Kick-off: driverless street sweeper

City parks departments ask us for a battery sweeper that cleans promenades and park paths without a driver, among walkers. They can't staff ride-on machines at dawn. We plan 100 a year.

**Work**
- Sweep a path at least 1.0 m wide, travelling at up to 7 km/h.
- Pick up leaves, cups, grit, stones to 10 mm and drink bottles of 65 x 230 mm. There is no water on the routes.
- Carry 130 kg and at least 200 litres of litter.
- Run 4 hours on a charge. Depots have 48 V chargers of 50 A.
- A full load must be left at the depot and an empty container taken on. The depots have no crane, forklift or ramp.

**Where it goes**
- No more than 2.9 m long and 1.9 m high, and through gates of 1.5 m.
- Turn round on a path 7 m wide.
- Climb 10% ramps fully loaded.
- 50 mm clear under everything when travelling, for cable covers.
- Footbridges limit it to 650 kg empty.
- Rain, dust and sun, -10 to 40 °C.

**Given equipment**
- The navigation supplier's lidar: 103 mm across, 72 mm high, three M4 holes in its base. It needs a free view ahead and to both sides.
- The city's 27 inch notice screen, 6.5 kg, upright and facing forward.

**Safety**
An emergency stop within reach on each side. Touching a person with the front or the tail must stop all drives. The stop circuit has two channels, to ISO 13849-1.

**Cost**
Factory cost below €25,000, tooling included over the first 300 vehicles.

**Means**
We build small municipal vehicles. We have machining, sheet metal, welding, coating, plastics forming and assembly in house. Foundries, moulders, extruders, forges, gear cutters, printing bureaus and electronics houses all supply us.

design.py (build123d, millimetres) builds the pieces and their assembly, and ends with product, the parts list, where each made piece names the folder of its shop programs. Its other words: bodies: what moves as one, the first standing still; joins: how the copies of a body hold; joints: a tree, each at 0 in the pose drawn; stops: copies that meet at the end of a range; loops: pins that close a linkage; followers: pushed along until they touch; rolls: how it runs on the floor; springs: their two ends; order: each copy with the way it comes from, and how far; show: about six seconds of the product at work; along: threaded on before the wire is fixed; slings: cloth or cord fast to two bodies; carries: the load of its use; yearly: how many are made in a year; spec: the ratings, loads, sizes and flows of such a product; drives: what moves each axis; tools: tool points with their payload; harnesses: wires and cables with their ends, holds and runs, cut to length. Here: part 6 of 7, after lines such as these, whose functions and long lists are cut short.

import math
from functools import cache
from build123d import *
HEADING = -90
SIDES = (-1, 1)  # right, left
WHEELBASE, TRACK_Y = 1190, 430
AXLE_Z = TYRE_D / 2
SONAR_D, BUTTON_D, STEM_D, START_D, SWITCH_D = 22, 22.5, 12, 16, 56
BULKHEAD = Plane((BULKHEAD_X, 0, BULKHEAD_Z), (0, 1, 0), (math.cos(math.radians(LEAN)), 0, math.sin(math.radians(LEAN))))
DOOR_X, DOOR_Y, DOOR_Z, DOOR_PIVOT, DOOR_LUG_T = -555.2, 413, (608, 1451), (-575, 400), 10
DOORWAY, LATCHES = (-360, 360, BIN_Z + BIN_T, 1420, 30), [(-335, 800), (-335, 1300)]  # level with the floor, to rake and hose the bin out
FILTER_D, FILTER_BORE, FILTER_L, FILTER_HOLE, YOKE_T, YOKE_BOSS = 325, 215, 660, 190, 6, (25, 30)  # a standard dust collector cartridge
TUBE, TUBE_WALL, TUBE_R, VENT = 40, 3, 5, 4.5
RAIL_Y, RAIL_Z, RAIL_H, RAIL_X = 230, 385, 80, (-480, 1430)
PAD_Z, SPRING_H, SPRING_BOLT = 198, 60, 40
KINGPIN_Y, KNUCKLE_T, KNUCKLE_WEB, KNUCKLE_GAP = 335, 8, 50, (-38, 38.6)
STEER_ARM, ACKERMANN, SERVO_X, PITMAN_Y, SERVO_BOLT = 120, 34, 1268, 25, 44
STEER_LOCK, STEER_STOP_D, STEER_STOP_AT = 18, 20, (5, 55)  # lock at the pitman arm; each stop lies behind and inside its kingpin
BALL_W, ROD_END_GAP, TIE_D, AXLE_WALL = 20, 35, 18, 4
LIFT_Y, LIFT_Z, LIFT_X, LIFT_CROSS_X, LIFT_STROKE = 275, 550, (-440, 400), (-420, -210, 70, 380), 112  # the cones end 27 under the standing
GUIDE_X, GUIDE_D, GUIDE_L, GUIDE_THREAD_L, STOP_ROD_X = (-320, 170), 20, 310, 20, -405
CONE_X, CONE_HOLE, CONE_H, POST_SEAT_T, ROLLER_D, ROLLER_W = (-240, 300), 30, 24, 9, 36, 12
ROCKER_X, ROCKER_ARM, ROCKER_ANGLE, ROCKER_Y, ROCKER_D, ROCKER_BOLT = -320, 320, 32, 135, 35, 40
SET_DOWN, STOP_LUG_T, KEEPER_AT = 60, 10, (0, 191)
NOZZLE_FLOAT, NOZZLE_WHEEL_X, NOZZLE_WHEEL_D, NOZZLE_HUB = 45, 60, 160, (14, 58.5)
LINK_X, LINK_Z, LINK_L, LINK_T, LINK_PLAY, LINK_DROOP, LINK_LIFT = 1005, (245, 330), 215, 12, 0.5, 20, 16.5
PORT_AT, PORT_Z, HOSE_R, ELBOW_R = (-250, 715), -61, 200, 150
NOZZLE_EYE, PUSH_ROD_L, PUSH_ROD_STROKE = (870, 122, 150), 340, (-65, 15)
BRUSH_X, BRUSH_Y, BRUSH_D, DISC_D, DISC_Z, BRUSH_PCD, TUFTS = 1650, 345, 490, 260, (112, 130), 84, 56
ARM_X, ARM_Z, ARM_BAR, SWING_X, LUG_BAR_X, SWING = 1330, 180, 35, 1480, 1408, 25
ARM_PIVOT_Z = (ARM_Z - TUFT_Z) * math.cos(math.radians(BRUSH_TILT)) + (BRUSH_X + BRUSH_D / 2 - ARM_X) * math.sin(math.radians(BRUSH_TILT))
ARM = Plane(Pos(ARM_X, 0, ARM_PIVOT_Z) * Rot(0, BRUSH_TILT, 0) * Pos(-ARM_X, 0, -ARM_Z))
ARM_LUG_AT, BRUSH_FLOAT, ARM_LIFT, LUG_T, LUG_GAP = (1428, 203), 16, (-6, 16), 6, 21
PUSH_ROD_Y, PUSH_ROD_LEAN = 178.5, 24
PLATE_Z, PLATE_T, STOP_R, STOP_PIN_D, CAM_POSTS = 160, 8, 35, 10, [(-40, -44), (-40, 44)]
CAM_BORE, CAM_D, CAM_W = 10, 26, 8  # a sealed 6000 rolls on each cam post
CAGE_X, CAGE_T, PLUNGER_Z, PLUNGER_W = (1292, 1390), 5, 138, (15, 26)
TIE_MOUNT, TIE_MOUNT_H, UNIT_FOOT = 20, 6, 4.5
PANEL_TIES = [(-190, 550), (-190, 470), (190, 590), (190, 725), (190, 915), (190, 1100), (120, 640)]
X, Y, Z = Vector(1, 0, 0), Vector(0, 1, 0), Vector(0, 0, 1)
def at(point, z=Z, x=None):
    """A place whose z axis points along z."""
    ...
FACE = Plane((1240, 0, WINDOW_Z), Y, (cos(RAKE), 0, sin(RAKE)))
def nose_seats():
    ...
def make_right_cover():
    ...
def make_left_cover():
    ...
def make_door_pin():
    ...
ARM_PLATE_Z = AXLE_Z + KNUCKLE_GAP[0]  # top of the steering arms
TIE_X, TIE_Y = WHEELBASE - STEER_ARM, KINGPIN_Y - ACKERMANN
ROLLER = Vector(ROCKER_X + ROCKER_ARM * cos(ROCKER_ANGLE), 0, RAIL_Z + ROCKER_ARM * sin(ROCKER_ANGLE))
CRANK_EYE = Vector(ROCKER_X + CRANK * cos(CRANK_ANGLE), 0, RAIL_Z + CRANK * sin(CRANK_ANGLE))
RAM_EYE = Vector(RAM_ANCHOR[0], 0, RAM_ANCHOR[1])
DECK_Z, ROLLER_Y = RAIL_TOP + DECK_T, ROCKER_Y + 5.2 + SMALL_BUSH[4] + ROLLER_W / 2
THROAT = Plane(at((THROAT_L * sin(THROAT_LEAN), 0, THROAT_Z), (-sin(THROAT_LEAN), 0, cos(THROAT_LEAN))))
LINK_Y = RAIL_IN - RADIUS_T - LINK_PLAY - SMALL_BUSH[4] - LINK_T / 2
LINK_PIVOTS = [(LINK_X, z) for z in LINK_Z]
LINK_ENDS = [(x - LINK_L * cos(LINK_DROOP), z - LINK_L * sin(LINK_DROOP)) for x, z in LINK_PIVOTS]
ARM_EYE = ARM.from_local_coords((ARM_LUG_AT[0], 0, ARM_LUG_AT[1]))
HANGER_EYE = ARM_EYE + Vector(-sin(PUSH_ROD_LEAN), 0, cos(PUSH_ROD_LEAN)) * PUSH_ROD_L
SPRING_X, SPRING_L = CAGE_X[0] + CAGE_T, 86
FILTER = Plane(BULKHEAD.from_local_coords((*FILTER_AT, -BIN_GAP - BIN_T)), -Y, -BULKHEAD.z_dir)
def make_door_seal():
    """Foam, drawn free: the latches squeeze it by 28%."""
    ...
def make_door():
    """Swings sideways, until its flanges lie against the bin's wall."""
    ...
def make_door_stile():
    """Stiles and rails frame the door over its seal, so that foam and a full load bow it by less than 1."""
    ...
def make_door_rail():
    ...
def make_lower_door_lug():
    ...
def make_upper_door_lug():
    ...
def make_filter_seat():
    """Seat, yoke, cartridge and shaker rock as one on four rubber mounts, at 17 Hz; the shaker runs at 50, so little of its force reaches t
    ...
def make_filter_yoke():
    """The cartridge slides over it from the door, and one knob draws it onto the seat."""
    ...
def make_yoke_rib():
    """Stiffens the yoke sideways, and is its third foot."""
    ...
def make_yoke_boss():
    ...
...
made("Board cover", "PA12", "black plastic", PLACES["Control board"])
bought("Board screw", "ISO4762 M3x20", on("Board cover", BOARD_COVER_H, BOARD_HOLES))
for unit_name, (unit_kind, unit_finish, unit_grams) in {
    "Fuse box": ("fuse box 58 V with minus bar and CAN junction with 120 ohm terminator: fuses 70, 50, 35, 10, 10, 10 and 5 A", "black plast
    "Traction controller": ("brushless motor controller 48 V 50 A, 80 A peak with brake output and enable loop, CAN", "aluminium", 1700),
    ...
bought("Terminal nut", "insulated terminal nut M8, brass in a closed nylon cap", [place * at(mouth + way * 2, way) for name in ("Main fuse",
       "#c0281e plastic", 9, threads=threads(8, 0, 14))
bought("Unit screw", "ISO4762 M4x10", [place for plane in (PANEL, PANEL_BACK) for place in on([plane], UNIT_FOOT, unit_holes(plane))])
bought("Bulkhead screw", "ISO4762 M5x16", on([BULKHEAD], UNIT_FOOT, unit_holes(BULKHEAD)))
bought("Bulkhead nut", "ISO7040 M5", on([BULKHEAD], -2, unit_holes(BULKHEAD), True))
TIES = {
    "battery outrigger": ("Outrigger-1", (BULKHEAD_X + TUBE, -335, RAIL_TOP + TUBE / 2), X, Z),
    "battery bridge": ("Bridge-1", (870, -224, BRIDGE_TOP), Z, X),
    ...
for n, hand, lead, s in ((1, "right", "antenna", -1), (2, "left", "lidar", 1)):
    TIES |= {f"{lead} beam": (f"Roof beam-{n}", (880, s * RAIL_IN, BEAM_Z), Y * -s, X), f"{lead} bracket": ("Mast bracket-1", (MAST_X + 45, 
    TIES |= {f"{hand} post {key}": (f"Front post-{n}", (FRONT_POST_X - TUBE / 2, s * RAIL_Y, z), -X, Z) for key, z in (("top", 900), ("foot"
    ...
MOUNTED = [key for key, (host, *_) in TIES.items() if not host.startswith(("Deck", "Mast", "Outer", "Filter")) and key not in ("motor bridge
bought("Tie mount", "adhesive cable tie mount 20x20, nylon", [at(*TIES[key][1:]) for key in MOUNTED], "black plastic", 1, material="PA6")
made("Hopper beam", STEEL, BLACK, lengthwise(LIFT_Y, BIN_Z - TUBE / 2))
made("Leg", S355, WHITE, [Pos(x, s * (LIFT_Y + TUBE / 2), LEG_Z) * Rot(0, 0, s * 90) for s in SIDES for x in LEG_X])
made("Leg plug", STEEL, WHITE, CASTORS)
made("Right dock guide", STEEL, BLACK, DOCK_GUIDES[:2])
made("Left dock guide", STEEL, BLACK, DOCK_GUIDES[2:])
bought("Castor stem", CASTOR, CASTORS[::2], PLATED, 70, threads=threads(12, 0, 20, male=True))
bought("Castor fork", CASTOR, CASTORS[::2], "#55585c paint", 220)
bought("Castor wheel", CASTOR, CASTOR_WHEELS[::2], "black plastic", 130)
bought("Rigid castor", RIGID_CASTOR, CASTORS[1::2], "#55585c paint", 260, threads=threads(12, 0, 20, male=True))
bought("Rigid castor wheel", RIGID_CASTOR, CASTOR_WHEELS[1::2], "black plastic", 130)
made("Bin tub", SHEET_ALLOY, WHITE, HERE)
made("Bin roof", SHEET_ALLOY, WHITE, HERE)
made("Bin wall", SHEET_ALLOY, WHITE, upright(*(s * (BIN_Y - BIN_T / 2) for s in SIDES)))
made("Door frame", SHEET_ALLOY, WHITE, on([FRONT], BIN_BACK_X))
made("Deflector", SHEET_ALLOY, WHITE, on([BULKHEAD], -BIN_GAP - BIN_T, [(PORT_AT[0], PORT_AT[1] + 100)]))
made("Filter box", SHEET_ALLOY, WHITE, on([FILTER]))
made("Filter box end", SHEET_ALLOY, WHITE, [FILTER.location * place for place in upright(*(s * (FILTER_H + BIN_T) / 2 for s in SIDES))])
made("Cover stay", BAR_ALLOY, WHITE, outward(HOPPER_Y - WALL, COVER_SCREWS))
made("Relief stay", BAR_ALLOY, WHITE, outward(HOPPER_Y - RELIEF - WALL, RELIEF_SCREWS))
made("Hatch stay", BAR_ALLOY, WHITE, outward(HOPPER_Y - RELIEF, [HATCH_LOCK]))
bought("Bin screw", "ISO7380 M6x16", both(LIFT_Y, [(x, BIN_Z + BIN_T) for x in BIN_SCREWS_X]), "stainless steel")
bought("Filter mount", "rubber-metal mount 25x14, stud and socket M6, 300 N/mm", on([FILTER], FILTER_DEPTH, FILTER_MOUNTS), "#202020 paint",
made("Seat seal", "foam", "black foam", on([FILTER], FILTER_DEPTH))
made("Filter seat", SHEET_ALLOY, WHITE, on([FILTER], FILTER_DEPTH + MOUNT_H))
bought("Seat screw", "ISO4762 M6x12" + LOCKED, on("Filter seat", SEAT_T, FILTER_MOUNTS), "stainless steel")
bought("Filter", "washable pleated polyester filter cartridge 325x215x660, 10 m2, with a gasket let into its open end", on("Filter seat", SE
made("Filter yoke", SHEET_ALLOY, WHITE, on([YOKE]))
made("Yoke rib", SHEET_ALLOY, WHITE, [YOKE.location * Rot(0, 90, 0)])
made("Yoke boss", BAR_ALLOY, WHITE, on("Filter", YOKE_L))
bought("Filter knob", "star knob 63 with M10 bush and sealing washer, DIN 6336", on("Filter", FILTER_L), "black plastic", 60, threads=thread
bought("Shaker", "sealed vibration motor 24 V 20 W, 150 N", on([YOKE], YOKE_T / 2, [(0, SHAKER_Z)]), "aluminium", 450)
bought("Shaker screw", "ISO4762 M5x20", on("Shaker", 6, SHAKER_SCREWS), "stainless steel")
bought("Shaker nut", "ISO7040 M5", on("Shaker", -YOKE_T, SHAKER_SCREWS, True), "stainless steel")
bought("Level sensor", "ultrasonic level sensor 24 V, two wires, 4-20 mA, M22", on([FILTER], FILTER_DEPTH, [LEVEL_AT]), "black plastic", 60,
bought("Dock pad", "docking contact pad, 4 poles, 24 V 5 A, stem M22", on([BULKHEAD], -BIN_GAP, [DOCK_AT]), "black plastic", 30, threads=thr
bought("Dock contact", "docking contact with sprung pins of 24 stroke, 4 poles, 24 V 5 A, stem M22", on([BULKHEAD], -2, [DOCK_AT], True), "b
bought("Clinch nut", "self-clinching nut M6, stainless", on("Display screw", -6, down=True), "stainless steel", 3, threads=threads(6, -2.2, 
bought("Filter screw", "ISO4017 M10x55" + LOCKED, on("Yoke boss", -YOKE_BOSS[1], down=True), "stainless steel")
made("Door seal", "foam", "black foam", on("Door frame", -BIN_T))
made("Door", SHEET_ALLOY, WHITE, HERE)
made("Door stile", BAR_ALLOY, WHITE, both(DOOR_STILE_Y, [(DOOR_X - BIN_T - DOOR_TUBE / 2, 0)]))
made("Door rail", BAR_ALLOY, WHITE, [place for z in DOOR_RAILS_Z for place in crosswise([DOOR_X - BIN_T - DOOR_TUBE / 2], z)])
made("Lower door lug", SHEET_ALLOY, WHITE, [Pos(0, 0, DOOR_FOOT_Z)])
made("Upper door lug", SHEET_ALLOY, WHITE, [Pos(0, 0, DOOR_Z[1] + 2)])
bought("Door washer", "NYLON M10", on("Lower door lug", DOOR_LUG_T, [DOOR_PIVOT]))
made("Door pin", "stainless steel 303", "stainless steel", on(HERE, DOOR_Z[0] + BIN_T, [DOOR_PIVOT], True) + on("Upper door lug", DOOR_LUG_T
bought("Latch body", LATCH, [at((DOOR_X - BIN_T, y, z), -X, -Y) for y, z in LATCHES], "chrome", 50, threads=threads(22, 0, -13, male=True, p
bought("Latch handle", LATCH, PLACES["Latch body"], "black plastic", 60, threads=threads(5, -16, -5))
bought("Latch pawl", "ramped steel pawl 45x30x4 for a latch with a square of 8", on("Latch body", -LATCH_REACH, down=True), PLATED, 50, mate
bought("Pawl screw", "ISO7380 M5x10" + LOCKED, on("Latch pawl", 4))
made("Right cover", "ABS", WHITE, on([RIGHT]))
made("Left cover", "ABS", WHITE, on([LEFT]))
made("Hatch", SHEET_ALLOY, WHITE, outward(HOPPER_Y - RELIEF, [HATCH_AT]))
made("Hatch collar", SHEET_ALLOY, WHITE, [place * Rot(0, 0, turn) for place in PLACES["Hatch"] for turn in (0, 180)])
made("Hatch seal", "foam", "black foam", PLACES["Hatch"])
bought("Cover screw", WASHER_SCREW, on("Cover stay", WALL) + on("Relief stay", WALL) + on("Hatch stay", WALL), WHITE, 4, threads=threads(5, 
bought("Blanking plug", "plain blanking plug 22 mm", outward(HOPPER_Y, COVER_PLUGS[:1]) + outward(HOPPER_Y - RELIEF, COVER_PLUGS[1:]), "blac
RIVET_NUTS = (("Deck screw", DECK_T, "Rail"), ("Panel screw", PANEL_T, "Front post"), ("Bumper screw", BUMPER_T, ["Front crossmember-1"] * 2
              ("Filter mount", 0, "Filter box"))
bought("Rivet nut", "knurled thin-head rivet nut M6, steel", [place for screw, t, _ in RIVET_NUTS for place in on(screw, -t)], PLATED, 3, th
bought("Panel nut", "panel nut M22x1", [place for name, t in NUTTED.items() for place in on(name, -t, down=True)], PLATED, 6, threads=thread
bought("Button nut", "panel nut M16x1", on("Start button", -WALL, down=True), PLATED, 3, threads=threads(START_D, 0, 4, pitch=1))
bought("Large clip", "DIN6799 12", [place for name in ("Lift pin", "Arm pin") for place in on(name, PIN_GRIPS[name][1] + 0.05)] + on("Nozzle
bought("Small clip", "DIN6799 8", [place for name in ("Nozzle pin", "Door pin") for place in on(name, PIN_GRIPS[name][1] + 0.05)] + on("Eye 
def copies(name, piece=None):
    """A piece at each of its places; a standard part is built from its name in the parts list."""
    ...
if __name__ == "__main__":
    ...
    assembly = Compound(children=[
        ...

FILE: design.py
        *copies("Filter seat", make_filter_seat()),  # Filter seat
        *copies("Seat screw"),  # Seat screw
        *copies("Filter", make_filter()),  # Filter
        *copies("Filter yoke", make_filter_yoke()),  # Filter yoke
        *copies("Yoke rib", make_yoke_rib()),  # Yoke rib
        *copies("Yoke boss", make_yoke_boss()),  # Yoke boss
        *copies("Filter knob", make_filter_knob()),  # Filter knob
        *copies("Shaker", make_shaker()),  # Shaker
        *copies("Shaker screw"),  # Shaker screw
        *copies("Shaker nut"),  # Shaker nut
        *copies("Level sensor", make_level_sensor()),  # Level sensor
        *copies("Dock pad", make_dock_pad()),  # Dock pad
        *copies("Dock contact", make_dock_contact()),  # Dock contact

        *copies("Clinch nut", make_clinch_nut()),  # Clinch nut
        *copies("Filter screw"),  # Filter screw
        *copies("Door seal", make_door_seal()),  # Door seal
        *copies("Door", make_door()),  # Door
        *copies("Door stile", make_door_stile()),  # Door stile
        *copies("Door rail", make_door_rail()),  # Door rail
        *copies("Lower door lug", make_lower_door_lug()),  # Lower door lug
        *copies("Upper door lug", make_upper_door_lug()),  # Upper door lug
        *copies("Door washer"),  # Door washer
        *copies("Door pin", make_door_pin()),  # Door pin
        *copies("Latch body", make_latch_body()),  # Latch body
        *copies("Latch handle", make_latch_handle()),  # Latch handle
        *copies("Latch pawl", make_latch_pawl()),  # Latch pawl
        *copies("Pawl screw"),  # Pawl screw
        *copies("Right cover", make_right_cover()),  # Right cover
        *copies("Left cover", make_left_cover()),  # Left cover
        *copies("Hatch", make_hatch()),  # Hatch
        *copies("Hatch collar", make_hatch_collar()),  # Hatch collar
        *copies("Hatch seal", make_hatch_seal()),  # Hatch seal
        *copies("Cover screw", make_washer_screw()),  # Cover screw
        *copies("Blanking plug", make_blanking_plug()),  # Blanking plug
        *copies("Rivet nut", make_rivet_nut()),  # Rivet nut
        *copies("Panel nut", panel_nut(22)),  # Panel nut
        *copies("Button nut", panel_nut(START_D)),  # Button nut
        *copies("Large clip"),  # Large clip
        *copies("Small clip"),  # Small clip
    ])
    assembly.location = Rot(0, 0, HEADING)


# ======================================================================== The product


def world(*point):
    """A point or direction of the vehicle in the product's frame."""
    return [round(v, 4) + 0.0 for v in Vector(*point).rotate(Axis.Z, HEADING)]


def every(*names):
    return [f"{name}-{k + 1}" for name in names for k in range(len(PLACES[name]))]


def some(name, *numbers):
    return [f"{name}-{k}" for k in numbers]


def share(k, parts, *names):
    """The k-th of equal shares of each piece's copies."""
    return [copy for name in names for copy in every(name)[k * len(PLACES[name]) // parts:(k + 1) * len(PLACES[name]) // parts]]


def place_of(copy):
    name, _, k = copy.rpartition("-")
    return Plane(PLACES[name][int(k) - 1])


def listed(copies):
    return every(copies) if isinstance(copies, str) and copies in PLACES else [copies] if isinstance(copies, str) else copies


HANDS = list(enumerate(zip(("right", "left"), SIDES)))
FRAME_BLOCKS, KINGPIN_BLOCKS = some("Bush block", 1, 2, 4, 5), some("Bush block", 3, 6)
FRAME_BUSHES, KINGPIN_BUSHES = some("Large bush", *range(1, 5), *range(7, 11)), some("Large bush", 5, 6, 11, 12)
FRAME_NUTS, BIN_NUTS, FILTER_NUTS, DISPLAY_NUTS = every("Rivet nut")[:-10], every("Rivet nut")[-10:-4], every("Rivet nut")[-4:], every("Clinch nut")
KNUCKLES, CHEEKS, WHEEL_HOUSES, GUARDS, SIDE_PANELS, FLANKS, COVERS, SPEAKER_RING_PAIR, LIGHT_STRIPS = (every(f"Right {name}", f"Left {name}") for name in ("knuckle", "cheek", "wheel house", "guard", "side", "flank", "cover", "speaker ring", "light strip"))
HOLDERS, BAND_SEALS = every("Right sonar holder", "Middle sonar holder", "Left sonar holder"), every("Right band seal", "Left band seal")
CREASE_STRIPS, BONNET_STRIPS, BATTENS, MEMBRANES = ([f"{hand} {name}-1" for hand in ("Right", "Left") for name in names] for names in (
    ("cheek strip", "corner strip"), ("bonnet strip",), ("top batten", "middle batten", "low batten"), ("vent membrane",)))

# ---- Bodies, joints and drives
# The axles give a few millimetres on their rubber springs, but are listed with the frame
bodies, joints, loops, drives, stops, springs, followers = {"frame": []}, [], [], [], [], [], []


def joint(name, kind, parent, point, axis, copies, limits=None, **more):
    bodies[name] = copies
    joints.append({"name": name, "type": kind, "on": parent, "moves": name, "at": world(point), "axis": world(axis), **({"range": limits} if limits else {}), **more})


def loop(a, b, point, axis, **more):
    loops.append({"between": [a, b], "at": world(point), "axis": world(axis), **more})


def drive(name, by, rated, peak, speed, brake=False, shared=None):
    drives.append({"joint": name, "by": by, "rated": rated, "peak": peak, "speed": speed, "brake": brake, **({"with": shared} if shared else {})})


def actuator(name, case, rod, anchor, eye, load, rated, speed, axis=None):
    """A self-locking screw actuator between the frame and a body, rated at the axis that it moves."""
    joint(f"{name} case", "hinge", "frame", anchor, Y, [case])
    joint(name, "slide", f"{name} case", eye, (eye - anchor).normalized(), [rod])
    loop(name, load, eye, Y)
    drive(axis or load, [case, rod], rated, rated, speed, True)  # it has no brake, its screw locks itself


joint("steering", "hinge", "frame", (SERVO_X, 0, PAD_Z), Z, every("Servo shaft", "Pitman arm", "Pitman hub", "Pitman screw") + [c for name in ("Rod end ball", "Ball bolt", "Ball nut") for c in some(name, 1, 3)], [-STEER_LOCK, STEER_LOCK])
drive("steering", ["Steering servo-1", "Servo shaft-1"], 100, 200, 30)
for k, (hand, s) in HANDS:
    wheel = ("Tyre", "Rim", "Wheel bolt")
    joint(f"{hand} rear wheel", "hinge", "frame", (0, s * TRACK_Y, AXLE_Z), Y, share(2 * k, 4, *wheel) + share(k, 2, "Axle shaft"))
    drive(f"{hand} rear wheel", ["Transaxle-1", f"Axle shaft-{k + 1}"], 80, 100, 770, True, f"{('left', 'right')[k]} rear wheel")
    joint(f"{hand} kingpin", "hinge", "frame", (WHEELBASE, s * KINGPIN_Y, AXLE_Z), Z,
          [KNUCKLES[k]] + share(k, 2, "Kingpin", "Kingpin nut", "Stub axle", "Bearing inner ring", "Bearing spacer", "Hub washer", "Hub nut") + share(2 * k + 1, 4, "Rod end ball", "Ball bolt", "Ball nut"))
    joint(f"{hand} front wheel", "hinge", f"{hand} kingpin", (WHEELBASE, s * TRACK_Y, AXLE_Z), Y, share(2 * k + 1, 4, *wheel) + share(k, 2, "Wheel hub", "Bearing outer ring"))
    # The tie rod has a ball at each end, and moves in one plane
    joint(f"{hand} tie rod", "hinge", "steering", (TIE_X, s * PITMAN_Y, ARM_PLATE_Z + BALL_W / 2), Z, share(k, 2, "Tie rod", "Rod end", "Jam nut"))
    loop(f"{hand} tie rod", f"{hand} kingpin", (TIE_X, s * TIE_Y, ARM_PLATE_Z + BALL_W / 2), Z)
    stops.append({"joint": "steering", "at": s * STEER_LOCK, "between": [KNUCKLES[k], f"Steering stop-{k + 1}"]})

    # A push rod's pin lies in slotted lugs, so it lifts its arm or the nozzle but can't hold them down. To sweep, the rods run on until the pins are free,
    # and brushes and nozzle ride on the road under their own weight. The joints have each pin at the top of its slot, where it lifts
    arm, swing = f"{hand} brush lift", f"{hand} brush swing"
    joint(arm, "hinge", "frame", (ARM_X, s * RAIL_Y, ARM_PIVOT_Z), -Y,
          share(k, 2, "Brush arm", "Lug bar", "Arm lug", "Stop pin", "Spring cage", "Swing spring", "Switch tab", "Swing switch") + share(k, 4, "Sensor screw")
          + every("Small bush")[4 * k:4 * k + 4] + some("Nozzle pin", k + 3) + some("Small clip", k + 3), list(ARM_LIFT))
    actuator(f"{hand} brush rod", f"Push rod case-{k + 1}", f"Push rod-{k + 1}", HANGER_EYE + Y * (s * PUSH_ROD_Y), ARM_EYE + Y * (s * PUSH_ROD_Y), arm, 45, 12)
    joint(swing, "hinge", arm, ARM.from_local_coords((SWING_X, s * RAIL_Y, ARM_Z)), ARM.z_dir * s,
          [GUARDS[k]] + share(k, 2, "Swing plate", "Swing pin", "Swing washer", "Swing nut", "Brush motor", "Brush motor screw", "Guard screw", "Cam post", "Cam inner ring", "Cam clip", "Swing magnet") + share(k + 2, 4, "Sensor screw"), [-SWING, SWING],
          after={arm: 0.3})  # swung inward, the tipped brush reaches 2 lower, so the road lifts the floating arm by this much
    stops += [{"joint": swing, "at": end * SWING, "between": share(k, 2, "Swing plate", "Stop pin")} for end in SIDES]
    for i, ring_copy in enumerate(share(k, 2, "Cam outer ring")):
        joint(f"{hand} cam roller {i + 1}", "hinge", swing, place_of(ring_copy).offset(CAM_W / 2).origin, ARM.z_dir, [ring_copy])
    plunger, heel = f"{hand} plunger", ARM.from_local_coords((SPRING_X, s * RAIL_Y, PLUNGER_Z))
    joint(plunger, "slide", arm, heel, ARM.x_dir, share(k, 2, "Plunger"), [-15, 0])
    followers.append({"joint": plunger, "between": share(k, 2, "Plunger", "Cam outer ring"), "toward": 1})
    springs.append({"copy": f"Swing spring-{k + 1}", "from": [arm, world(heel)], "to": [plunger, world(heel + ARM.x_dir * SPRING_L)]})
    joint(f"{hand} brush", "hinge", swing, ARM.from_local_coords((BRUSH_X, s * BRUSH_Y, PLATE_Z)), ARM.z_dir * -s,
          share(k, 2, "Brush shaft", "Brush hub", "Brush disc", "Bristles", "Brush screw") + share(k, 3, "Shaft washer", "Shaft screw"))
    drive(f"{hand} brush", share(k, 2, "Brush motor", "Brush shaft"), 12, 24, 600)

LOWER_PIVOT, UPPER_PIVOT, LOWER_END, UPPER_END = (Vector(x, 0, z) for x, z in LINK_PIVOTS + LINK_ENDS)
joint("nozzle lift", "hinge", "frame", LOWER_PIVOT, Y, every("Lower link", "Torque tube") + every("Link bush")[::2], [0, LINK_LIFT])
joint("nozzle", "hinge", "nozzle lift", LOWER_END, Y,
      every("Nozzle hood", "Nozzle end", "Nozzle beam", "Nozzle axle", "Nozzle spigot", "Nozzle lug", "Rear skirt", "Side skirt", "Wing skirt", "Side clamp", "Short clamp", "Skirt screw", "Rear skirt screw", "Skirt nut")
      + CHEEKS + share(1, 2, "Link pin", "Link clip") + some("Large clip", 7, 8) + ["Nozzle pin-1", "Small clip-1", "Cuff clip-1"])
for k, (hand, s) in HANDS:
    joint(f"{hand} upper link", "hinge", "frame", UPPER_PIVOT + Y * (s * LINK_Y), Y, share(k, 2, "Upper link") + share(k, 2, "Link bush")[1::2])
    loop(f"{hand} upper link", "nozzle", UPPER_END + Y * (s * LINK_Y), Y)
    joint(f"{hand} nozzle wheel", "hinge", "nozzle", place_of(f"Nozzle axle-{k + 1}").offset(sum(NOZZLE_HUB) / 2).origin, Y, share(k, 2, "Nozzle wheel"))
actuator("nozzle rod", "Push rod case-3", "Push rod-3", Vector(NOZZLE_EYE) + Z * PUSH_ROD_L, Vector(NOZZLE_EYE), "nozzle", 100, 5.3, "nozzle lift")
joint("fan", "hinge", "frame", place_of("Fan motor-1").origin, -BULKHEAD.z_dir, every("Fan shaft", "Fan shroud", "Fan disc", "Fan blade", "Fan hub") + share(2, 3, "Shaft washer", "Shaft screw"))
drive("fan", ["Fan motor-1", "Fan shaft-1"], 3.8, 7.6, 19500)

joint("hopper lift", "slide", "frame", (GUIDE_X[0], LIFT_Y, RAIL_Z), Z,
      every("Lift beam", "Track plate", "Stop rod", "Stop collar", "Stop nut", "Post seat", "Post screw", "Post collar", "Cone", "Cone washer", "Cone nut", "Guide post") + some("Cross tube", 1, 2, 3, 4), [-LIFT_STROKE, 0])
stops += [{"joint": "hopper lift", "at": 0, "between": ["Stop nut-1", "Stop lug-1"]}, {"joint": "hopper lift", "at": -LIFT_STROKE, "between": ["Stop collar-1", "Deck-1"]},
          {"joint": "hopper lift", "at": 0, "between": ["Post collar-1", "Large bush-4"]}]
joint("rocker", "hinge", "frame", (ROCKER_X, 0, RAIL_Z), Y, every("Rocker shaft", "Rocker arm", "Rocker crank") + some("Lift pin", 2, 3, 4) + some("Large clip", 2, 3, 4))
for k, (hand, s) in HANDS:
    joint(f"{hand} roller", "hinge", "rocker", ROLLER + Y * (s * ROLLER_Y), Y, [f"Roller-{k + 1}", f"Small bush-{9 + k}"])
loop("hopper lift", "left roller", ROLLER + Y * ROLLER_Y, Y, type="slot", along=world(X))
actuator("ram", "Ram case-1", "Ram rod-1", RAM_EYE, CRANK_EYE, "rocker", 3200, 10, "hopper lift")
# Raised, the hopper is shut in between the cones and the keeper bar. Once its castors stand, the lift sinks on and the cones leave it.
# The vehicle then drives out from under it, for which there is no joint
joint("hopper", "slide", "hopper lift", (GUIDE_X[0], LIFT_Y, LIFT_Z + TUBE), Z,
      every("Hopper beam", "Leg", "Leg plug", "Right dock guide", "Left dock guide", "Castor stem", "Rigid castor", "Bin tub", "Bin roof", "Bin wall", "Door frame", "Deflector", "Filter box", "Filter box end",
            "Filter yoke", "Yoke boss", "Filter knob", "Shaker", "Shaker screw", "Shaker nut", "Level sensor", "Dock pad", "Cover stay", "Relief stay", "Hatch stay", "Hatch collar", "Hatch seal", "Bin screw",
            "Filter mount", "Seat seal", "Filter seat", "Seat screw", "Yoke rib", "Filter", "Filter screw", "Door seal", "Lower door lug", "Upper door lug", "Door washer", "Door pin", "Hatch", "Cover screw", "Blanking plug")
      + COVERS + BIN_NUTS + FILTER_NUTS + some("Panel nut", 5, 6) + some("Cross tube", 5, 6) + some("Small clip", 5, 6),
      [0, LIFT_STROKE - SET_DOWN], lifts_off=True, holds_by="load", after={"hopper lift": -SET_DOWN})
stops.append({"joint": "hopper", "at": 0, "between": ["Hopper beam-1", "Lift beam-1"]})
joint("door", "hinge", "hopper", (*DOOR_PIVOT, DOOR_Z[0]), -Z, every("Door", "Door stile", "Door rail", "Latch body") + some("Panel nut", 3, 4), [0, 90], after={"latch 1": 90, "latch 2": 90}, holds_by="hand")
for k, (y, z) in enumerate(LATCHES):  # its pawl also draws in as it locks
    joint(f"latch {k + 1}", "hinge", "door", (DOOR_X, y, z), X, share(k, 2, "Latch handle", "Latch pawl", "Pawl screw"), holds_by=share(k, 2, "Latch body", "Latch handle"))
for k in (1, 2):
    joint(f"castor swivel {k}", "hinge", "hopper", place_of(f"Castor stem-{k}").origin - Z * 16, Z, [f"Castor fork-{k}"])
    joint(f"castor wheel {k}", "hinge", f"castor swivel {k}", place_of(f"Castor wheel-{k}").origin, Y, [f"Castor wheel-{k}"])
    joint(f"castor wheel {k + 2}", "hinge", "hopper", place_of(f"Rigid castor wheel-{k}").origin, Y, [f"Rigid castor wheel-{k}"])

# ---- Joins. Steel is MIG welded, stainless and aluminium TIG, ABS by hot gas; glue is polyurethane, or the adhesive back of a seal or tie mount.
joins = []


def join(how, first, second):
    """Joins copies in their order; the shorter list is shared out along the longer."""
    first, second = listed(first), listed(second)
    count = max(len(first), len(second))
    joins.extend([first[k * len(first) // count], second[k * len(second) // count], how] for k in range(count))


def weld(base, *others):
    for other in others:
        join("weld", other, base)


def weld_across(bases, *others):
    for base in listed(bases):
        weld(base, *others)


weld_across("Rail", "Crossmember", "Front crossmember", "Outrigger", "Battery tray", "Bridge", "Undertray")
weld("Rail", "Crush sleeve", "Stop lug", "Front post", "Spring seat", FRAME_BLOCKS, "Mudguard", WHEEL_HOUSES, "Sill tray", "Outer hanger", "Inner hanger", "Sill stay", "Bonnet stay", "Cheek stay")
weld(every("Rail") * 2, "Radius hanger")
weld("Rail", "Tray gusset")
weld("Battery tray", "Tray gusset", "Sill tray", some("Radius hanger", 1, 2))
weld_across("Rear post", "Outrigger", "Head bar", "Bulkhead")
weld("Rear post", "Post stay", "Switch bracket", "Rear flank stay")
weld("Roof beam", "Head bar", "Front post", "Mast bracket")
weld("Front post", "Upper carrier", "Lower carrier", "Low flank stay", "High flank stay")
weld("Bulkhead", "Keeper bar", "Hose port", "Port collar", "Fan inlet", "Scroll", "Fan stud", "Dock stop")
weld_across(every("Bulkhead", "Scroll", "Duct lid"), "Inner duct wall", "Outer duct wall")
weld("Fan inlet", "Fan guard")
weld("Mast tube", "Mast foot", "Mast head")
weld("Bridge", "Riser", "Gallows")
weld("Crossmember-1", "Tail stay")
weld("Crossmember-2", "Ram lug")
weld("Front crossmember", "Nose stay", "Bumper post")
weld("Bumper", "Bumper rib", "Camera bracket")
weld("Inner hanger", "Eye stud")
weld("Axle beam", KINGPIN_BLOCKS, "Axle pad", "Servo plate", "Steering stop")
weld(KNUCKLES, "Stub axle")
weld("Pitman arm", "Pitman hub")
weld("Rocker shaft", "Rocker arm", "Rocker crank")
weld_across("Lift beam", some("Cross tube", 1, 2, 3, 4))
weld_across(some("Cross tube", 2, 3), "Track plate")
weld("Lift beam", "Post seat", "Stop rod", "Stop collar")
weld("Nozzle hood", CHEEKS)
weld("Nozzle spigot-1", "Nozzle hood", "Nozzle spigot-2")
weld("Nozzle beam", CHEEKS, "Nozzle end", "Nozzle lug")
weld("Torque tube", "Lower link")
weld("Nozzle end", "Nozzle axle")
weld("Fan blade", "Fan disc", "Fan shroud")
weld("Fan disc", "Fan hub")
weld("Brush arm", "Spring cage", "Lug bar", "Switch tab")
weld("Lug bar", "Arm lug")
weld("Swing plate", "Swing pin", "Cam post")
weld_across("Hopper beam", some("Cross tube", 5, 6))
weld("Leg", "Hopper beam", "Leg plug", every("Right dock guide", "Left dock guide"))
weld("Bin wall", "Bin tub", "Bin roof", "Door frame", "Cover stay", "Relief stay", "Hatch stay", "Hatch collar")
weld("Bin tub", "Bin roof", "Door frame", "Deflector", "Filter box", "Filter box end")
weld("Filter box", "Filter box end")
weld("Filter seat", "Filter yoke", "Yoke rib")
weld("Filter yoke", "Yoke boss", "Yoke rib")
weld("Door frame", "Lower door lug", "Upper door lug")
weld("Door", "Door stile", "Door rail")
weld_across("Door stile", "Door rail")
weld("Bin wall-2", "Upper door lug")
join("press", "Large bush", [copy for copy in every("Bush block") for _ in SIDES] + every("Rocker bearing"))
join("press", every("Small bush")[:8], "Brush arm")
join("press", "Stop pin", "Brush arm")
join("press", "Bearing outer ring", "Wheel hub")
join("press", "Radius bush", "Radius eye")
join("press", every("Small bush")[8:], "Roller")
join("press", DISPLAY_NUTS, every("Lower carrier", "Upper carrier") * 2)
join("crimp", "Rivet nut", [copy for screw, _, host in RIVET_NUTS for copy in listed(host) for _ in share(0, len(listed(host)), screw)])
join("press", every("Link bush")[::2], "Lower link")
join("press", every("Link bush")[1::2], "Upper link")
join("clamp", every("Hose clip", "Cuff clip"), every("Hose", "Nozzle hose"))
join("clamp", "Nozzle hose", ["Nozzle spigot-2", "Riser-1"])
join("clamp", "Cuff clip", ["Nozzle spigot-2", "Riser-1"])
join("clamp", "Bellows clip", every("Port bellows") * 2)
join("clamp", every("Port bellows") * 2, every("Port collar", "Fan inlet", "Port shoe"))
join("clamp", "Post collar", some("Guide post", 2, 4))
join("clamp", "Hose", every("Riser", "Hose port"))
weld(FLANKS, "Flank flange")
for first, second in (
    ("Spine", "Pedestal"), ("Seat seal", "Filter box"), ("Door seal", "Door frame"), ("Window", "Visor"), ("Roof", "Roof band"),
    ("Bonded nut", [FLANKS[0]] * 4 + [FLANKS[1]] * 4 + ["Cap dish-1"] * 2),
    ("Pod", "Roof"), ("Pod camera", "Pod"), ("Cap dome", "Cap dish"), ("Antenna", "Cap dish"), (SPEAKER_RING_PAIR, "Nose"), ("Speaker", SPEAKER_RING_PAIR), (LIGHT_STRIPS, "Nose"),
    ("Nose camera", "Nose"), ("Dome camera", FLANKS), ("Charge gauge", SIDE_PANELS), (every("Tail lamp", "Tail camera"), "Tail panel"), ("Blanking plug", COVERS * 2),
    (CREASE_STRIPS, "Nose"), (CREASE_STRIPS + BONNET_STRIPS, "Bonnet"), ("Nose strip", every("Nose", "Bonnet")), (MEMBRANES, FLANKS),
    (HOLDERS, "Bonnet"), (every("Roof collar", "Brow seal"), "Roof"), (BAND_SEALS, "Roof band"), ("Hatch seal", "Hatch"), ("Bulkhead seal", "Bulkhead"),
    ("Sonar", HOLDERS + FLANKS + SIDE_PANELS + ["Tail panel-1"] * 2), ("Tie mount", [TIES[key][0] for key in MOUNTED]),
    ("Stop button", FLANKS),  # its nut holds it; it is only bedded in sealant on the curved flank
):
    join("glue", first, second)


# ---- Order of assembly
def put(copies, way=None, travel=150):
    return [{"put": listed(copies), **({"from": world(way), "travel": travel} if way is not None else {})}]


def stack(way, *items, travel=150):
    """One after another from the same way."""
    return [step for item in items for step in put(item, way, travel)]


def sideways(*items, travel=150, way=1):
    """The right copies from the right and the left ones from the left; from the middle for way -1."""
    return [step for item in items for k, (_, s) in HANDS for step in put(listed(item)[k * len(listed(item)) // 2:(k + 1) * len(listed(item)) // 2], Y * (s * way), travel)]


def insert(*items, travel=30, way=Z):
    """Each copy along an axis of its own."""
    found = []
    for item in items:
        ways = {}
        for copy in listed(item):
            seat = place_of(copy)
            ways.setdefault(tuple(round(v, 5) + 0.0 for v in seat.from_local_coords(way) - seat.origin), []).append(copy)
        found += [step for axis, copies in ways.items() for step in put(copies, axis, travel)]
    return found


def group(name, *moves):
    return [{"group": name, "steps": [step for move in moves for step in move]}]


def guided(copies, *path):
    return [{"put": listed(copies), "path": [world(move) for move in path]}]


def sidled(copies, first, travel=400):
    """In from the nearer side, then the last short way."""
    return [step for k, (_, s) in HANDS for step in guided([copy for copy in listed(copies) if (place_of(copy).origin.Y > 0) == k], first, Y * (s * travel))]


def pinned(pins, clips, travel=45):
    return insert(pins, travel=travel, way=-Z) + insert(clips, travel=20, way=-X)


def by_hose_port(copy):
    start = place_of(copy).origin + X * 40
    low = Vector(start.X, *LATCHES[0])
    return guided(copy, X * 40, low - Z * 20 - start, BULKHEAD.from_local_coords((*PORT_AT, -250)) - low + Z * 20, OUT * 600)


def into_filter_box(copy):
    """By hand, through the filter's seat."""
    seat = place_of(copy).offset(28)
    return guided(copy, seat.z_dir * 28, FILTER.from_local_coords((-FILTER_HOLE / 4, 0, FILTER.to_local_coords(seat.origin).Z)) - seat.origin, -OUT * 1100)


OUT, UP = BULKHEAD.z_dir, ARM.z_dir
order = [
    # The frame is welded in a jig, then coated.
    *put("Rail-1"), *stack(Y, "Crossmember", "Front crossmember", "Rail-2"), *stack(Z, FRAME_BLOCKS, "Outer hanger", "Inner hanger"),
    *stack(-Z, "Battery tray", "Tray gusset", "Sill tray", "Undertray", "Radius hanger", "Spring seat", "Ram lug", "Bumper post"),
    *insert("Eye stud"), *sideways("Mudguard", WHEEL_HOUSES, "Stop lug"), *insert("Crush sleeve", travel=60), *insert("Sill stay", "Tail stay", "Nose stay", "Cheek stay", "Bonnet stay"),
    *stack(Z, "Outrigger", "Bridge", "Riser", "Gallows", "Rear post", "Front post", "Head bar"), *sideways("Roof beam"), *put("Mast bracket", Z),
    *group("bulkhead", put("Bulkhead"), stack(-OUT, "Keeper bar", "Dock stop", "Hose port", "Fan inlet", "Port collar", "Fan guard"),
           stack(OUT, "Fan stud", "Scroll", "Inner duct wall", "Outer duct wall", "Duct lid")), *put("@bulkhead", -OUT, 300),
    *group("lower carrier", put("Lower carrier"), insert(DISPLAY_NUTS[::2])), *group("upper carrier", put("Upper carrier"), insert(DISPLAY_NUTS[1::2])), *stack(X, "@lower carrier", "@upper carrier"),
    *insert("Post stay", "Switch bracket", "Low flank stay", "High flank stay", "Rear flank stay"),
    *insert(FRAME_BUSHES, FRAME_NUTS, "Tray grommet"), *insert("Dock contact", "Panel nut-7"), *put("Bulkhead seal", BULKHEAD.y_dir, 1100),
    *stack(-OUT, share(0, 2, "Bellows clip"), "Port bellows", share(1, 2, "Bellows clip"), "Port shoe"),
    # Fan and hose
    *group("impeller", put("Fan disc"), put("Fan hub", OUT), stack(-OUT, "Fan blade", "Fan shroud")),
    *group("fan", put("Fan cover"), put(every("Fan motor", "Fan shaft"), OUT), insert("Fan motor screw", "Fan motor nut"), put("@impeller", -OUT), insert("Shaft washer-3", "Shaft screw-3", travel=80)),
    *guided("@fan", OUT * 90, Y * 700), *insert("Fan cover screw"),
    *[step for copies in ("Precharge resistor", "Contactor", "Main fuse", "Bulkhead screw") for step in guided(copies, OUT * 110, Y * -600)], *insert("Bulkhead nut"),
    *insert("Isolator", "Charge socket", travel=80), *insert("Switch screw", "Switch nut"),
    *put("Hose clip-1", Z), *put("Hose clip-2", OUT), {"put": ["Hose-1"], "in_place": "threaded"},  # bent by hand and pushed onto both stubs
    # Hopper lift
    *guided("Deck", Z * 8, -X * 1300), *insert("Deck screw"),
    *group("rocker", put("Rocker shaft"), put("Rocker crank", Y, 250), sideways("Rocker arm")),
    *[step for k, (hand, s) in HANDS for step in group(f"{hand} rocker bearing", put(f"Rocker bearing-{k + 1}"), insert(f"Large bush-{13 + k}"))],
    *group("rocker in bearings", put("@rocker"), sideways(["@right rocker bearing", "@left rocker bearing"])), *put("@rocker in bearings", -Z, 500), *insert("Rocker screw", travel=70),
    *put(every("Ram case", "Ram rod"), -Z, 300), *pinned(some("Lift pin", 1, 2), some("Large clip", 1, 2)),
    *group("lift frame", put("Lift beam-1"), stack(Y, some("Cross tube", 1, 2, 3, 4), "Lift beam-2"),
           stack(-Z, "Track plate", "Post seat", "Stop rod", "Stop collar", "Guide post"), stack(Z, "Post screw", "Cone"), insert("Cone washer", "Cone nut")),
    *put("@lift frame", Z, 350), *insert("Stop nut"), *put("Post collar", -Z),
    # Axles
    *[step for k in range(4) for step in group(f"radius arm {k + 1}", put(share(k, 4, "Radius arm")), insert(*share(k, 4, "Radius eye", "Radius bush"), travel=60))],
    *group("rear axle", put(every("Transaxle", "Axle shaft")), stack(Z, "@radius arm 1", "@radius arm 2", share(0, 2, "Rubber spring")), insert(share(0, 2, "Lower spring screw"), travel=40)), *put("@rear axle", -Z, 300),
    *[step for k, (hand, s) in HANDS for step in (
        *group(f"{hand} hub", put(f"Wheel hub-{k + 1}"), put(share(2 * k, 4, "Bearing inner ring", "Bearing outer ring"), Y * -s), stack(Y * s, f"Bearing spacer-{k + 1}", share(2 * k + 1, 4, "Bearing inner ring", "Bearing outer ring"))),
        *group(f"{hand} knuckle", put(KNUCKLES[k]), stack(Y * s, f"Stub axle-{k + 1}", f"@{hand} hub", *share(k, 2, "Hub washer", "Hub nut"))),
        *[step for end in (2 * k, 2 * k + 1) for step in group(f"rod end {end + 1}", put(share(end, 4, "Rod end", "Rod end ball")), insert(share(end, 4, "Jam nut"), way=-Z))],
        *group(f"{hand} tie rod", put(f"Tie rod-{k + 1}"), put(f"@rod end {2 * k + 1}", Y * -s), put(f"@rod end {2 * k + 2}", Y * s)))],
    *group("pitman arm", put("Pitman arm"), put("Pitman hub", Z)),
    *group("front axle", put("Axle beam"), sideways(KINGPIN_BLOCKS), stack(Z, "Axle pad", "Servo plate"), put("Steering stop", -Z), insert(KINGPIN_BUSHES),
           sideways(["@right knuckle", "@left knuckle"]), put("Kingpin", Z), insert("Kingpin nut"), put(every("Steering servo", "Servo shaft"), Z), insert("Servo screw"),
           stack(-Z, "@pitman arm", "Pitman screw"), stack(Z, "@right tie rod", "@left tie rod", "Ball bolt"), insert("Ball nut"),
           stack(Z, "@radius arm 3", "@radius arm 4", share(1, 2, "Rubber spring")), insert(share(1, 2, "Lower spring screw"), travel=40)),
    *put("@front axle", -Z, 400), *sidled("Upper spring screw", Z * 20),
    # Nozzle
    *group("lower links", put("Torque tube"), sideways("Lower link"), insert(every("Link bush")[::2])),
    *[step for k, (hand, _) in HANDS for step in group(f"{hand} upper link", put(share(k, 2, "Upper link")), insert(share(k, 2, "Link bush")[1::2]))],
    *group("nozzle", put("Nozzle hood"), put("Nozzle spigot-1", THROAT.z_dir), sideways(CHEEKS), stack(Z, "Nozzle spigot-2", "Nozzle beam", "Nozzle lug"), sideways("Nozzle end", "Nozzle axle"),
           insert("Rear skirt", "Side skirt", "Wing skirt", "Side clamp", "Short clamp", "Skirt screw", "Rear skirt screw", "Nozzle wheel", travel=70), guided("Skirt nut", X * 11, Z * 25),
           insert(some("Large clip", 7, 8), travel=20, way=-X), stack(Z, "@lower links", ["@right upper link", "@left upper link"]), pinned(share(1, 2, "Link pin"), share(1, 2, "Link clip")), put("Cuff clip-1", Z)),
    *stack(-Z, "Cuff clip-2", "Nozzle hose", "@nozzle", travel=400), *pinned(share(0, 2, "Link pin"), share(0, 2, "Link clip"), 32),
    *guided(["Push rod case-3", "Push rod-3"], -X * 35, Z * 330, Y * 600), *guided("Nozzle pin-1", Y * 42, -Z * 200), *pinned("Nozzle pin-2", some("Small clip", 1, 2)),
    # Radius bolts and wheels
    *insert("Radius bolt", travel=80), *insert("Radius nut"),
    *[step for k in range(4) for step in put(share(k, 4, "Tyre", "Rim"), Y * SIDES[k // 2])], *insert("Wheel bolt"),
    # Brush arms
    *[step for k, (_, s) in HANDS for step in guided(share(k, 3, "Push rod case", "Push rod"), Y * (-s * 35), -X * 6, (HANGER_EYE - ARM_EYE) * 1.2)], *insert(some("Small clip", 7, 8), travel=20, way=-X),
    *[step for k, (hand, s) in HANDS for step in (
        *group(f"{hand} arm", put(f"Brush arm-{k + 1}"), put(f"Switch tab-{k + 1}", ARM.x_dir), stack(Y * -s, *share(k, 2, "Lug bar"), share(k, 2, "Arm lug")), stack(-UP, *share(k, 2, "Spring cage", "Stop pin")), insert(every("Small bush")[4 * k:4 * k + 4]),
               stack(-UP, f"Swing switch-{k + 1}", share(k, 4, "Sensor screw"), f"Swing spring-{k + 1}"), put(f"Plunger-{k + 1}", ARM.x_dir, 250)),
        *put(f"@{hand} arm", -Z))],
    *pinned("Arm pin", some("Large clip", 5, 6), 70),
    *pinned(some("Nozzle pin", 3, 4), some("Small clip", 3, 4)),
    *group("bumper", put("Bumper"), put("Bumper rib", -X, 250), put("Camera bracket", Z), insert("Depth camera", "Camera screw"), stack(-Z, "Safety edge", "Edge screw")),
    *put("@bumper", X), *insert("Bumper screw", "Number plate", "Number plate screw"),
    # Battery and electrics
    *insert(*every("Tie mount"), travel=20), *put("Battery", Y, 950), *sideways("Skirt bracket"), *sidled("Battery screw", Z * 70), *insert("Battery nut"),
    *guided("Mounting panel", X * 5, Z * 950), *insert("Panel screw"),
    *[step for copies in (every("Sonar hub", "Computer"), every("Unit screw")[10:14]) for step in guided(copies, -X * 85, Y * 650)],
    *insert(*list(UNITS)[:5], every("Unit screw")[:10], "Standoff", "Control board", "Board cover", "Board screw", travel=70), *insert("Terminal nut", travel=16),
    # Skin, each panel with its sensors
    *group("tail", put("Tail panel"), insert(some("Sonar", 8, 9), "Tail lamp", "Tail camera", "Tail edge", "Tail edge screw")), *put("@tail", -X, 300), *insert("Tail screw"),
    *group("nose", put("Nose"), insert(SPEAKER_RING_PAIR, "Speaker", "Nose camera", way=-Z), stack(-X, "Nose strip", CREASE_STRIPS[1::2], CREASE_STRIPS[::2])),
    *group("bonnet", put("Bonnet"), insert(HOLDERS, some("Sonar", 1, 2, 3)), put(BONNET_STRIPS, -Z)),
    *group("cowl", put("@nose"), put("@bonnet", Z)), *put("@cowl", X, 500), *insert("Nose screw", "Bonnet screw"),
    *[step for k, (hand, s) in HANDS for step in (
        *group(f"{hand} flank", put(FLANKS[k]), stack(Y * -s, f"Flank flange-{k + 1}", MEMBRANES[k], BATTENS[3 * k:3 * k + 3]), insert(every("Joint screw")[10 * k:10 * k + 8]),
               insert(f"Sonar-{4 + k}", *share(k, 2, "Dome camera", "Stop button"), f"Panel nut-{1 + k}", every("Bonded nut")[4 * k:4 * k + 4], travel=40)),
        *put(f"@{hand} flank", Y * s, 300),
        *group(f"{hand} side", put(SIDE_PANELS[k]), insert(f"Sonar-{6 + k}", *share(k, 2, "Charge gauge", "Start button", "Button nut"), travel=40)), *put(f"@{hand} side", Y * s))],
    *insert("Flank screw", "Side screw", some("Joint screw", 9, 10, 19, 20), every("Joint screw")[20:]),
    *[step for copy, seat in zip(LIGHT_STRIPS, nose_seats()["strips"]) for step in put(copy, seat.z_dir)],
    *group("roof", put("Roof band"), sideways(BAND_SEALS), put("Roof", Z), put("Brow seal", X), stack(Z, "Roof collar", "Pod"), insert("Pod camera", travel=60)), *put("@roof", Z), *insert("Roof screw"),
    *group("cap", put("Cap dish"), stack(Z, some("Bonded nut", 9, 10), "Antenna", "Cap dome")),
    *group("mast", put("Mast foot"), stack(Z, "Mast tube", "Mast head"), insert("Grommet"), stack(Z, "Pedestal", "Lidar"), put("Lidar screw", -Z, 180), put("Spine", -X), put("@cap", Z), sidled("Cap screw", -Z * 20)),
    *put("@mast", Z), *guided("Mast screw", -Z * 165, X * 700),
    *insert("Display", travel=200), *insert("Display screw"), *group("visor", put("Visor"), put("Window", -FACE.z_dir)), *put("@visor", X, 200), *insert("Visor screw"),
    # Brush heads
    *[step for k, (hand, s) in HANDS for step in (
        *group(f"{hand} brush head", put(f"Swing plate-{k + 1}"), stack(-UP, f"Swing pin-{k + 1}", share(k, 2, "Cam post")),
               stack(-UP, *(share(2 * k + i, 4, "Cam inner ring", "Cam outer ring") for i in range(2))), insert(share(k, 2, "Cam clip"), travel=20, way=-X),
               stack(UP, share(k, 2, "Brush motor", "Brush shaft"), GUARDS[k], share(k, 2, "Guard screw"), f"Swing magnet-{k + 1}", share(k + 2, 4, "Sensor screw"), travel=250),
               stack(-UP, share(k, 2, "Brush motor screw"), f"Brush hub-{k + 1}", *share(k, 3, "Shaft washer", "Shaft screw"), share(k, 2, "Brush disc", "Bristles"), share(k, 2, "Brush screw"))),
        *guided(f"@{hand} brush head", -UP * 65, X * 500))],
    *insert("Swing washer", "Swing nut", travel=25),
    # Hopper
    *group("hopper frame", put("Hopper beam-1"), stack(Y, some("Cross tube", 5, 6), "Hopper beam-2"), sideways("Leg"), stack(-Z, "Leg plug", "Right dock guide", "Left dock guide"), insert(BIN_NUTS),
           *[stack(-Z, share(k, 2, "Castor stem", "Castor fork", "Castor wheel"), share(k, 2, "Rigid castor", "Rigid castor wheel")) for k in range(2)]),
    *group("filter seat", put("Filter seat"), stack(-OUT, "Filter yoke", "Yoke rib", "Yoke boss"), insert("Shaker", "Shaker screw", "Shaker nut"), guided("Filter screw", OUT * 65, Y * 60)),
    *group("bin", put("Bin tub"), stack(-OUT, "Deflector", "Filter box", "Filter box end"), sideways("Bin wall"), stack(-X, "Door frame", "Lower door lug", "Upper door lug"), put("Bin roof", Z, 300),
           insert("Cover stay", "Relief stay", "Hatch stay", *every("Hatch collar"))),
    *group("door", put("Door"), stack(-X, "Door stile", "Door rail", *(share(k, 2, "Latch body", "Latch handle") for k in (0, 1))), insert(some("Panel nut", 3, 4))),
    *[step for k, (hand, s) in HANDS for step in group(f"{hand} hatch", put(f"Hatch-{k + 1}"), put(f"Hatch seal-{k + 1}", Y * -s))],
    *group("hopper", put("@hopper frame"), put("@bin", Z), guided("Bin screw", Z * 60, -X * 1200), insert("Dock pad", "Level sensor"), into_filter_box("Panel nut-5"), into_filter_box("Panel nut-6"),
           insert(FILTER_NUTS, "Filter mount", "Seat seal"), put("@filter seat", -OUT, 1100), insert("Seat screw"), insert("Filter", travel=1100), insert("Filter knob"), stack(-X, "Door seal", "Door washer", "@door"),
           guided("Door pin", Z * 30, -X * 150), insert(some("Small clip", 5, 6), travel=120, way=-X),
           # The pawls are screwed on with the door open; here it stays shut, and they come in by the hose port
           *[by_hose_port(copy) for copy in every("Latch pawl", "Pawl screw")], sideways(COVERS, ["@right hatch", "@left hatch"]), insert("Cover screw", "Blanking plug")),
    # The rollers are pinned with the lift frame; the ram then lowers it, and picks the hopper up off its castors. Here the frame is let down unpinned
    {"put": ["@hopper"], "from": world(-X), "travel": 1400, "aside": dict.fromkeys(bodies["hopper lift"], world(-Z * (CONE_H + 1)))},
    *[step for k, (hand, _) in HANDS for step in group(f"{hand} roller", put(f"Roller-{k + 1}"), insert(f"Small bush-{9 + k}"))],
    *[step for k, (hand, s) in HANDS for copy, first in ((f"@{hand} roller", Y * 35), (f"Lift pin-{3 + k}", Y * -35), (f"Large clip-{3 + k}", X * 25))
      for step in guided(copy, first * s, -Z * 60, Y * (s * 500))],
]

# ---- Wiring
# 48 V, 100 A: battery > main fuse > isolator > fuse box. The converter and the charge socket hang on that side; the drives get theirs through two contactors in series.
#   traction controller 35 A > motor's phases, Hall encoder and brake; fan 27 A, steering 9 A and hopper ram 3 A, each with its driver on the CAN bus;
#   brush driver 7 A > two brush motors of 3.2 A.
# 24 V, 15 A: converter > computer 2.5 A, display 2 A, control board 5 A. The board drives the three push rods (1.3 A each), the strips, gauges and tail lamps,
#   and through the dock contacts the filter's shaker (0.8 A, with the fan and the push rods at rest) and the level sensor, whose 4 mA also tell that the hopper is seated.
#   The ram's current weighs the load: sweeping ends at 130 kg, or when litter reaches the level sensor.
# Both stop buttons, the safety edges of bumper and tail and both brush heads' swing switches lie in series in both channels of the safety relay; a charging plug opens the relay's supply.
# They are the last resort: the computer slows to 0.3 m/s in reverse and near whatever lidar, cameras or sonars see.
# One of its contacts feeds both contactors' coils and the push rods' bridges, the other closes the traction controller's enable loop.
# Either start button resets it, through both mirror contacts, so a welded contactor bars the next start.
# The first contactor charges the drives through the resistor across the second, which the board closes half a second later.
# Without power or enable the brake closes. Fuses: main 100 A; charging 70; traction 50; fan 35; steering, brushes and converter 10; ram 5; board 5; dock contacts 1.5.
# The computer feeds and reads the lidar, six cameras, the antenna's GNSS and two 5G leads, the speakers and the hub of the nine sonars.
harnesses = []
CUT_LENGTHS = {  # free length of each stretch, by the end or hold that it leads to
    "Battery": {"outrigger": 230, "fuse": 180, "bridge": 275, "post": 160, "box": 215, "isolator": 310, "contactor": 340},
    "Fuse link": {"isolator": 330},
    "Isolator link": {"contactor": 320},
    "Contactor link": {"second": 150},
    "Precharge": {"contactor": 90},
    "Charging": {"bridge": 300, "post": 150, "box": 210},
    "Traction supply": {"controller": 125},
    "Traction motor": {"upper": 170, "lower": 80, "bridge": 235, "outrigger": 275, "deck": 315, "member": 325, "motor": 280, "encoder": 255},
    "Ram": {"bridge": 175, "outrigger": 275, "deck": 285, "motor": 365},
    "Steering": {"motor": 175},
    "Fan": {"panel": 310, "motor": 335},
    "Panel": {"tie 1": 150, "tie 2": 140, "tie 3": 300, "traction": 245, "brush": 120, "converter": 150, "tie 4": 195, "board": 390, "outputs": 105, "display": 380, "computer": 275, "video": 305,
        "picture": 400},
    "Relay link": {"relay": 140},
    "Hub link": {"computer": 185},
    "Hopper": {"yoke 1": 275, "yoke 2": 210, "shaker": 110, "sensor": 345},
    "Right loom": {"post top": 415, "post foot": 330, "dome": 270, "sound": 225, "nose": 185, "sill": 300, "hub": 245, "arch": 310, "cheek": 155, "push rod case": 205, "bonnet sonar": 300,
        "member": 225, "strip": 270, "hanger": 235, "brush motor": 385, "carrier": 300, "camera": 200, "middle sonar": 235, "pillar foot": 280, "deck 1": 265, "deck 2": 310, "deck 3": 490,
        "tail lamp": 425, "tail sonar": 440, "start button": 300, "charge gauge": 180, "side sonar": 260, "pillar top": 515, "flank sonar": 220, "dome camera": 390, "speaker": 240,
        "stop button": 310, "driver": 265, "safety to post top": 385, "bumper": 230, "edge": 285, "swing": 265, "astern": 160, "tail": 480, "tail camera": 165, "coil 1": 445, "coil 2": 565},
    "Left loom": {"post top": 415, "post foot": 330, "dome": 270, "sound": 225, "nose": 180, "sill": 300, "hub": 245, "arch": 310, "nozzle rod": 255, "cheek": 155, "push rod case": 205,
        "bonnet sonar": 300, "member": 225, "strip": 270, "hanger": 235, "brush motor": 385, "carrier": 300, "camera": 285, "pillar foot": 280, "deck 1": 265, "deck 2": 310, "deck 3": 490,
        "tail lamp": 425, "tail sonar": 440, "start button": 300, "charge gauge": 180, "side sonar": 260, "pillar top": 515, "flank sonar": 220, "dome camera": 395, "stop button": 310, "speaker": 240,
        "driver": 265, "safety to post top": 445, "swing": 265, "edge": 530, "pilot": 150, "dock": 335},
    "Lidar lead": {"beam": 330, "bracket": 250, "lidar": 215},
    "Antenna lead": {"beam": 245, "bracket": 250, "antenna": 370, "modem_1": 260, "modem_2": 230},
    "Pod lead": {"pod": 340},
}


def plug(copy, key="in", like=None, seat=None, **more):
    """A harness's end in one of a bought unit's sockets."""
    kind, mouth, out, row = SOCKETS[like or copy.rpartition("-")[0]][key]
    seat = seat or place_of(copy)
    turned_ways = {word: world(seat.from_local_coords(way) - seat.origin) for word, way in (("out", out), ("row", row))}
    return {"on": copy, "by": kind, "at": world(seat.from_local_coords(mouth)), **turned_ways, **({"pitch": TERMINAL_PITCH} if "ferrule" in kind else {}), **more}


def board_plug(ref, **more):
    return {"board": "Control board-1", "ref": ref, **more}


def tie(copy, point, along):
    return {"tie": copy, "at": world(point), "along": world(along)}


def ties(group, bundles):
    """The holds of a group, for bundles of these diameters."""
    holds = {}
    for key, d in bundles.items():
        name = f"{group} {key}"
        copy, lift = (f"Tie mount-{MOUNTED.index(name) + 1}", TIE_MOUNT_H) if name in MOUNTED else (TIES[name][0], 0)
        seat = Plane(at(*TIES[name][1:])).offset(lift + d / 2 + 0.2)
        holds[key] = tie(copy, seat.origin, seat.x_dir)
    return holds

def panel_tie(k, lift):
    return tie("Mounting panel-1", PANEL.from_local_coords((*PANEL_TIES[k], lift)), Z)


def harness(name, ends, holds, runs, wires=(), cables=(), braided=0, dressed=(), after="Board screw-1"):
    """A run lists ends and holds by name, with the points that the fitter leads it by between them; the first runs are braided, and those to the dressed ends are bent by hand, clear of cut edges."""
    laid, lengths = [], CUT_LENGTHS.get(name, {})
    for run in runs:
        via, points = [run[0]], []
        for item in run[1:]:
            if isinstance(item, str):
                via, points = [*via, lengths.get(f"{via[-1]} to {item}", lengths.get(item, 0)), *points, item], []
            else:
                points.append(world(item))
        laid.append({"via": via, "cover": "braid"} if len(laid) < braided else {"via": via, "dressed": True} if run[-1] in dressed else via)
    harnesses.append({"name": name, "after": after, "ends": ends, "holds": holds, "runs": laid, "wires": list(wires), "cables": list(cables)})


def cable(kind, d, start, end, amps):
    return {"kind": kind, "d": d, "from": start, "to": end, "amps": amps}


def control_cable(start, end, nets, amps, first=1):
    """A sheathed cable of two or four cores, from these pins to those from first on at its other end; LiYY, unless it moves with a brush arm."""
    cores = [[net, str(pin), str(k + first), ("white", "brown", "green", "yellow")[k], amps] for k, (pin, net) in enumerate(nets.items())]
    return {"kind": f"{len(nets)}x0.34 {'robot ' * (end == 'swing')}cable", "d": {2: 4.2, 4: 4.8}[len(nets)], "from": start, "to": end, "cores": cores}


def supply(net, start, end, size, amps, pins=(1, 1)):
    """Plus and minus on neighbouring pins."""
    return [[name, f"{start}.{pins[0] + k}", f"{end}.{pins[1] + k}", f"{size} {colour}", amps] for k, (name, colour) in enumerate(((net, "red"), ("GND", "black")))]


def can_pair(start, end, high, low):
    return {"kind": "2x0.34 screened twisted cable", "d": 4.6, "from": start, "to": end, "cores": [["CANH", *map(str, high), "yellow", 0.05], ["CANL", *map(str, low), "green", 0.05]]}


def drive_feed(name, key, copy, holds, run, size, amps, **more):
    """48 V and CAN from the fuse box to a motor that has its driver built in."""
    harness(name, {"box": plug("Fuse box-1", key, keyed="key and label", **more), "motor": plug(copy)}, holds, [["box", *run, "motor"]], supply(f"48V {key}", "box", "motor", size, amps), [can_pair("box", "motor", (3, 3), (4, 4))], 1)


HEAVY, MEDIUM = "16 mm2 silicone", "10 mm2 silicone"
harness("Battery",
        {"battery": plug("Battery-1", "out"), "fuse": plug("Main fuse-1"), "isolator": plug("Isolator-1", "aux"), "contactor": plug("Contactor-2", "out"), "box": plug("Fuse box-1", "feed")},
        ties("battery", {"outrigger": 15.5, "bridge": 16, "post": 16}),
        [["battery", (700, -335, 290), "outrigger", "fuse"], ["outrigger", (740, -290, 505), "bridge", "post", (1062, -215, 502), "box"], ["bridge", (800, -275, 450), (780, -390, 465), "isolator"], ["bridge", (770, -205, 460), (705, -130, 540), "contactor"]],
        [["BAT", "battery.1", "fuse.1", f"{HEAVY} red", 76], ["GND", "battery.2", "box.3", f"{HEAVY} black", 76], ["48V", "isolator.1", "box.2", f"{HEAVY} red", 50], ["48V drives", "contactor.1", "box.1", f"{HEAVY} orange", 71]])
harness("Fuse link", {"fuse": plug("Main fuse-1", "out"), "isolator": plug("Isolator-1")}, {}, [["fuse", (675, -335, 755), (765, -385, 720), "isolator"]], [["FUSED", "fuse.1", "isolator.1", f"{HEAVY} red", 76]])
harness("Isolator link", {"isolator": plug("Isolator-1", "out"), "contactor": plug("Contactor-1")}, {}, [["isolator", (755, -385, 495), (735, -320, 545), (705, -262, 550), "contactor"]], [["48V", "isolator.1", "contactor.1", f"{HEAVY} red", 71]])
harness("Contactor link", {"first": plug("Contactor-1", "out"), "second": plug("Contactor-2")}, {}, [["first", (690, -172, 570), "second"]], [["48V between", "first.1", "second.1", f"{HEAVY} orange", 71]])
harness("Precharge", {"resistor": plug("Precharge resistor-1"), "contactor": plug("Contactor-2", "precharge")}, {}, [["resistor", "contactor"]],
        [[net, f"resistor.{k}", f"contactor.{k}", "1 mm2 silicone orange", 2.5] for k, net in enumerate(("48V between", "48V drives"), 1)])
harness("Charging", {"socket": plug("Charge socket-1"), "box": plug("Fuse box-1", "charge")}, ties("charge", {"bridge": 15.5, "post": 15.5}),
        [["socket", (775, 330, 520), "bridge", "post", (1058, 215, 479), "box"]], supply("48V charge", "socket", "box", HEAVY, 50))
harness("Traction supply", {"box": plug("Fuse box-1", "traction"), "controller": plug("Traction controller-1", "supply")}, {}, [["box", (1048, 145, 578), "controller"]], supply("48V traction", "box", "controller", MEDIUM, 35))
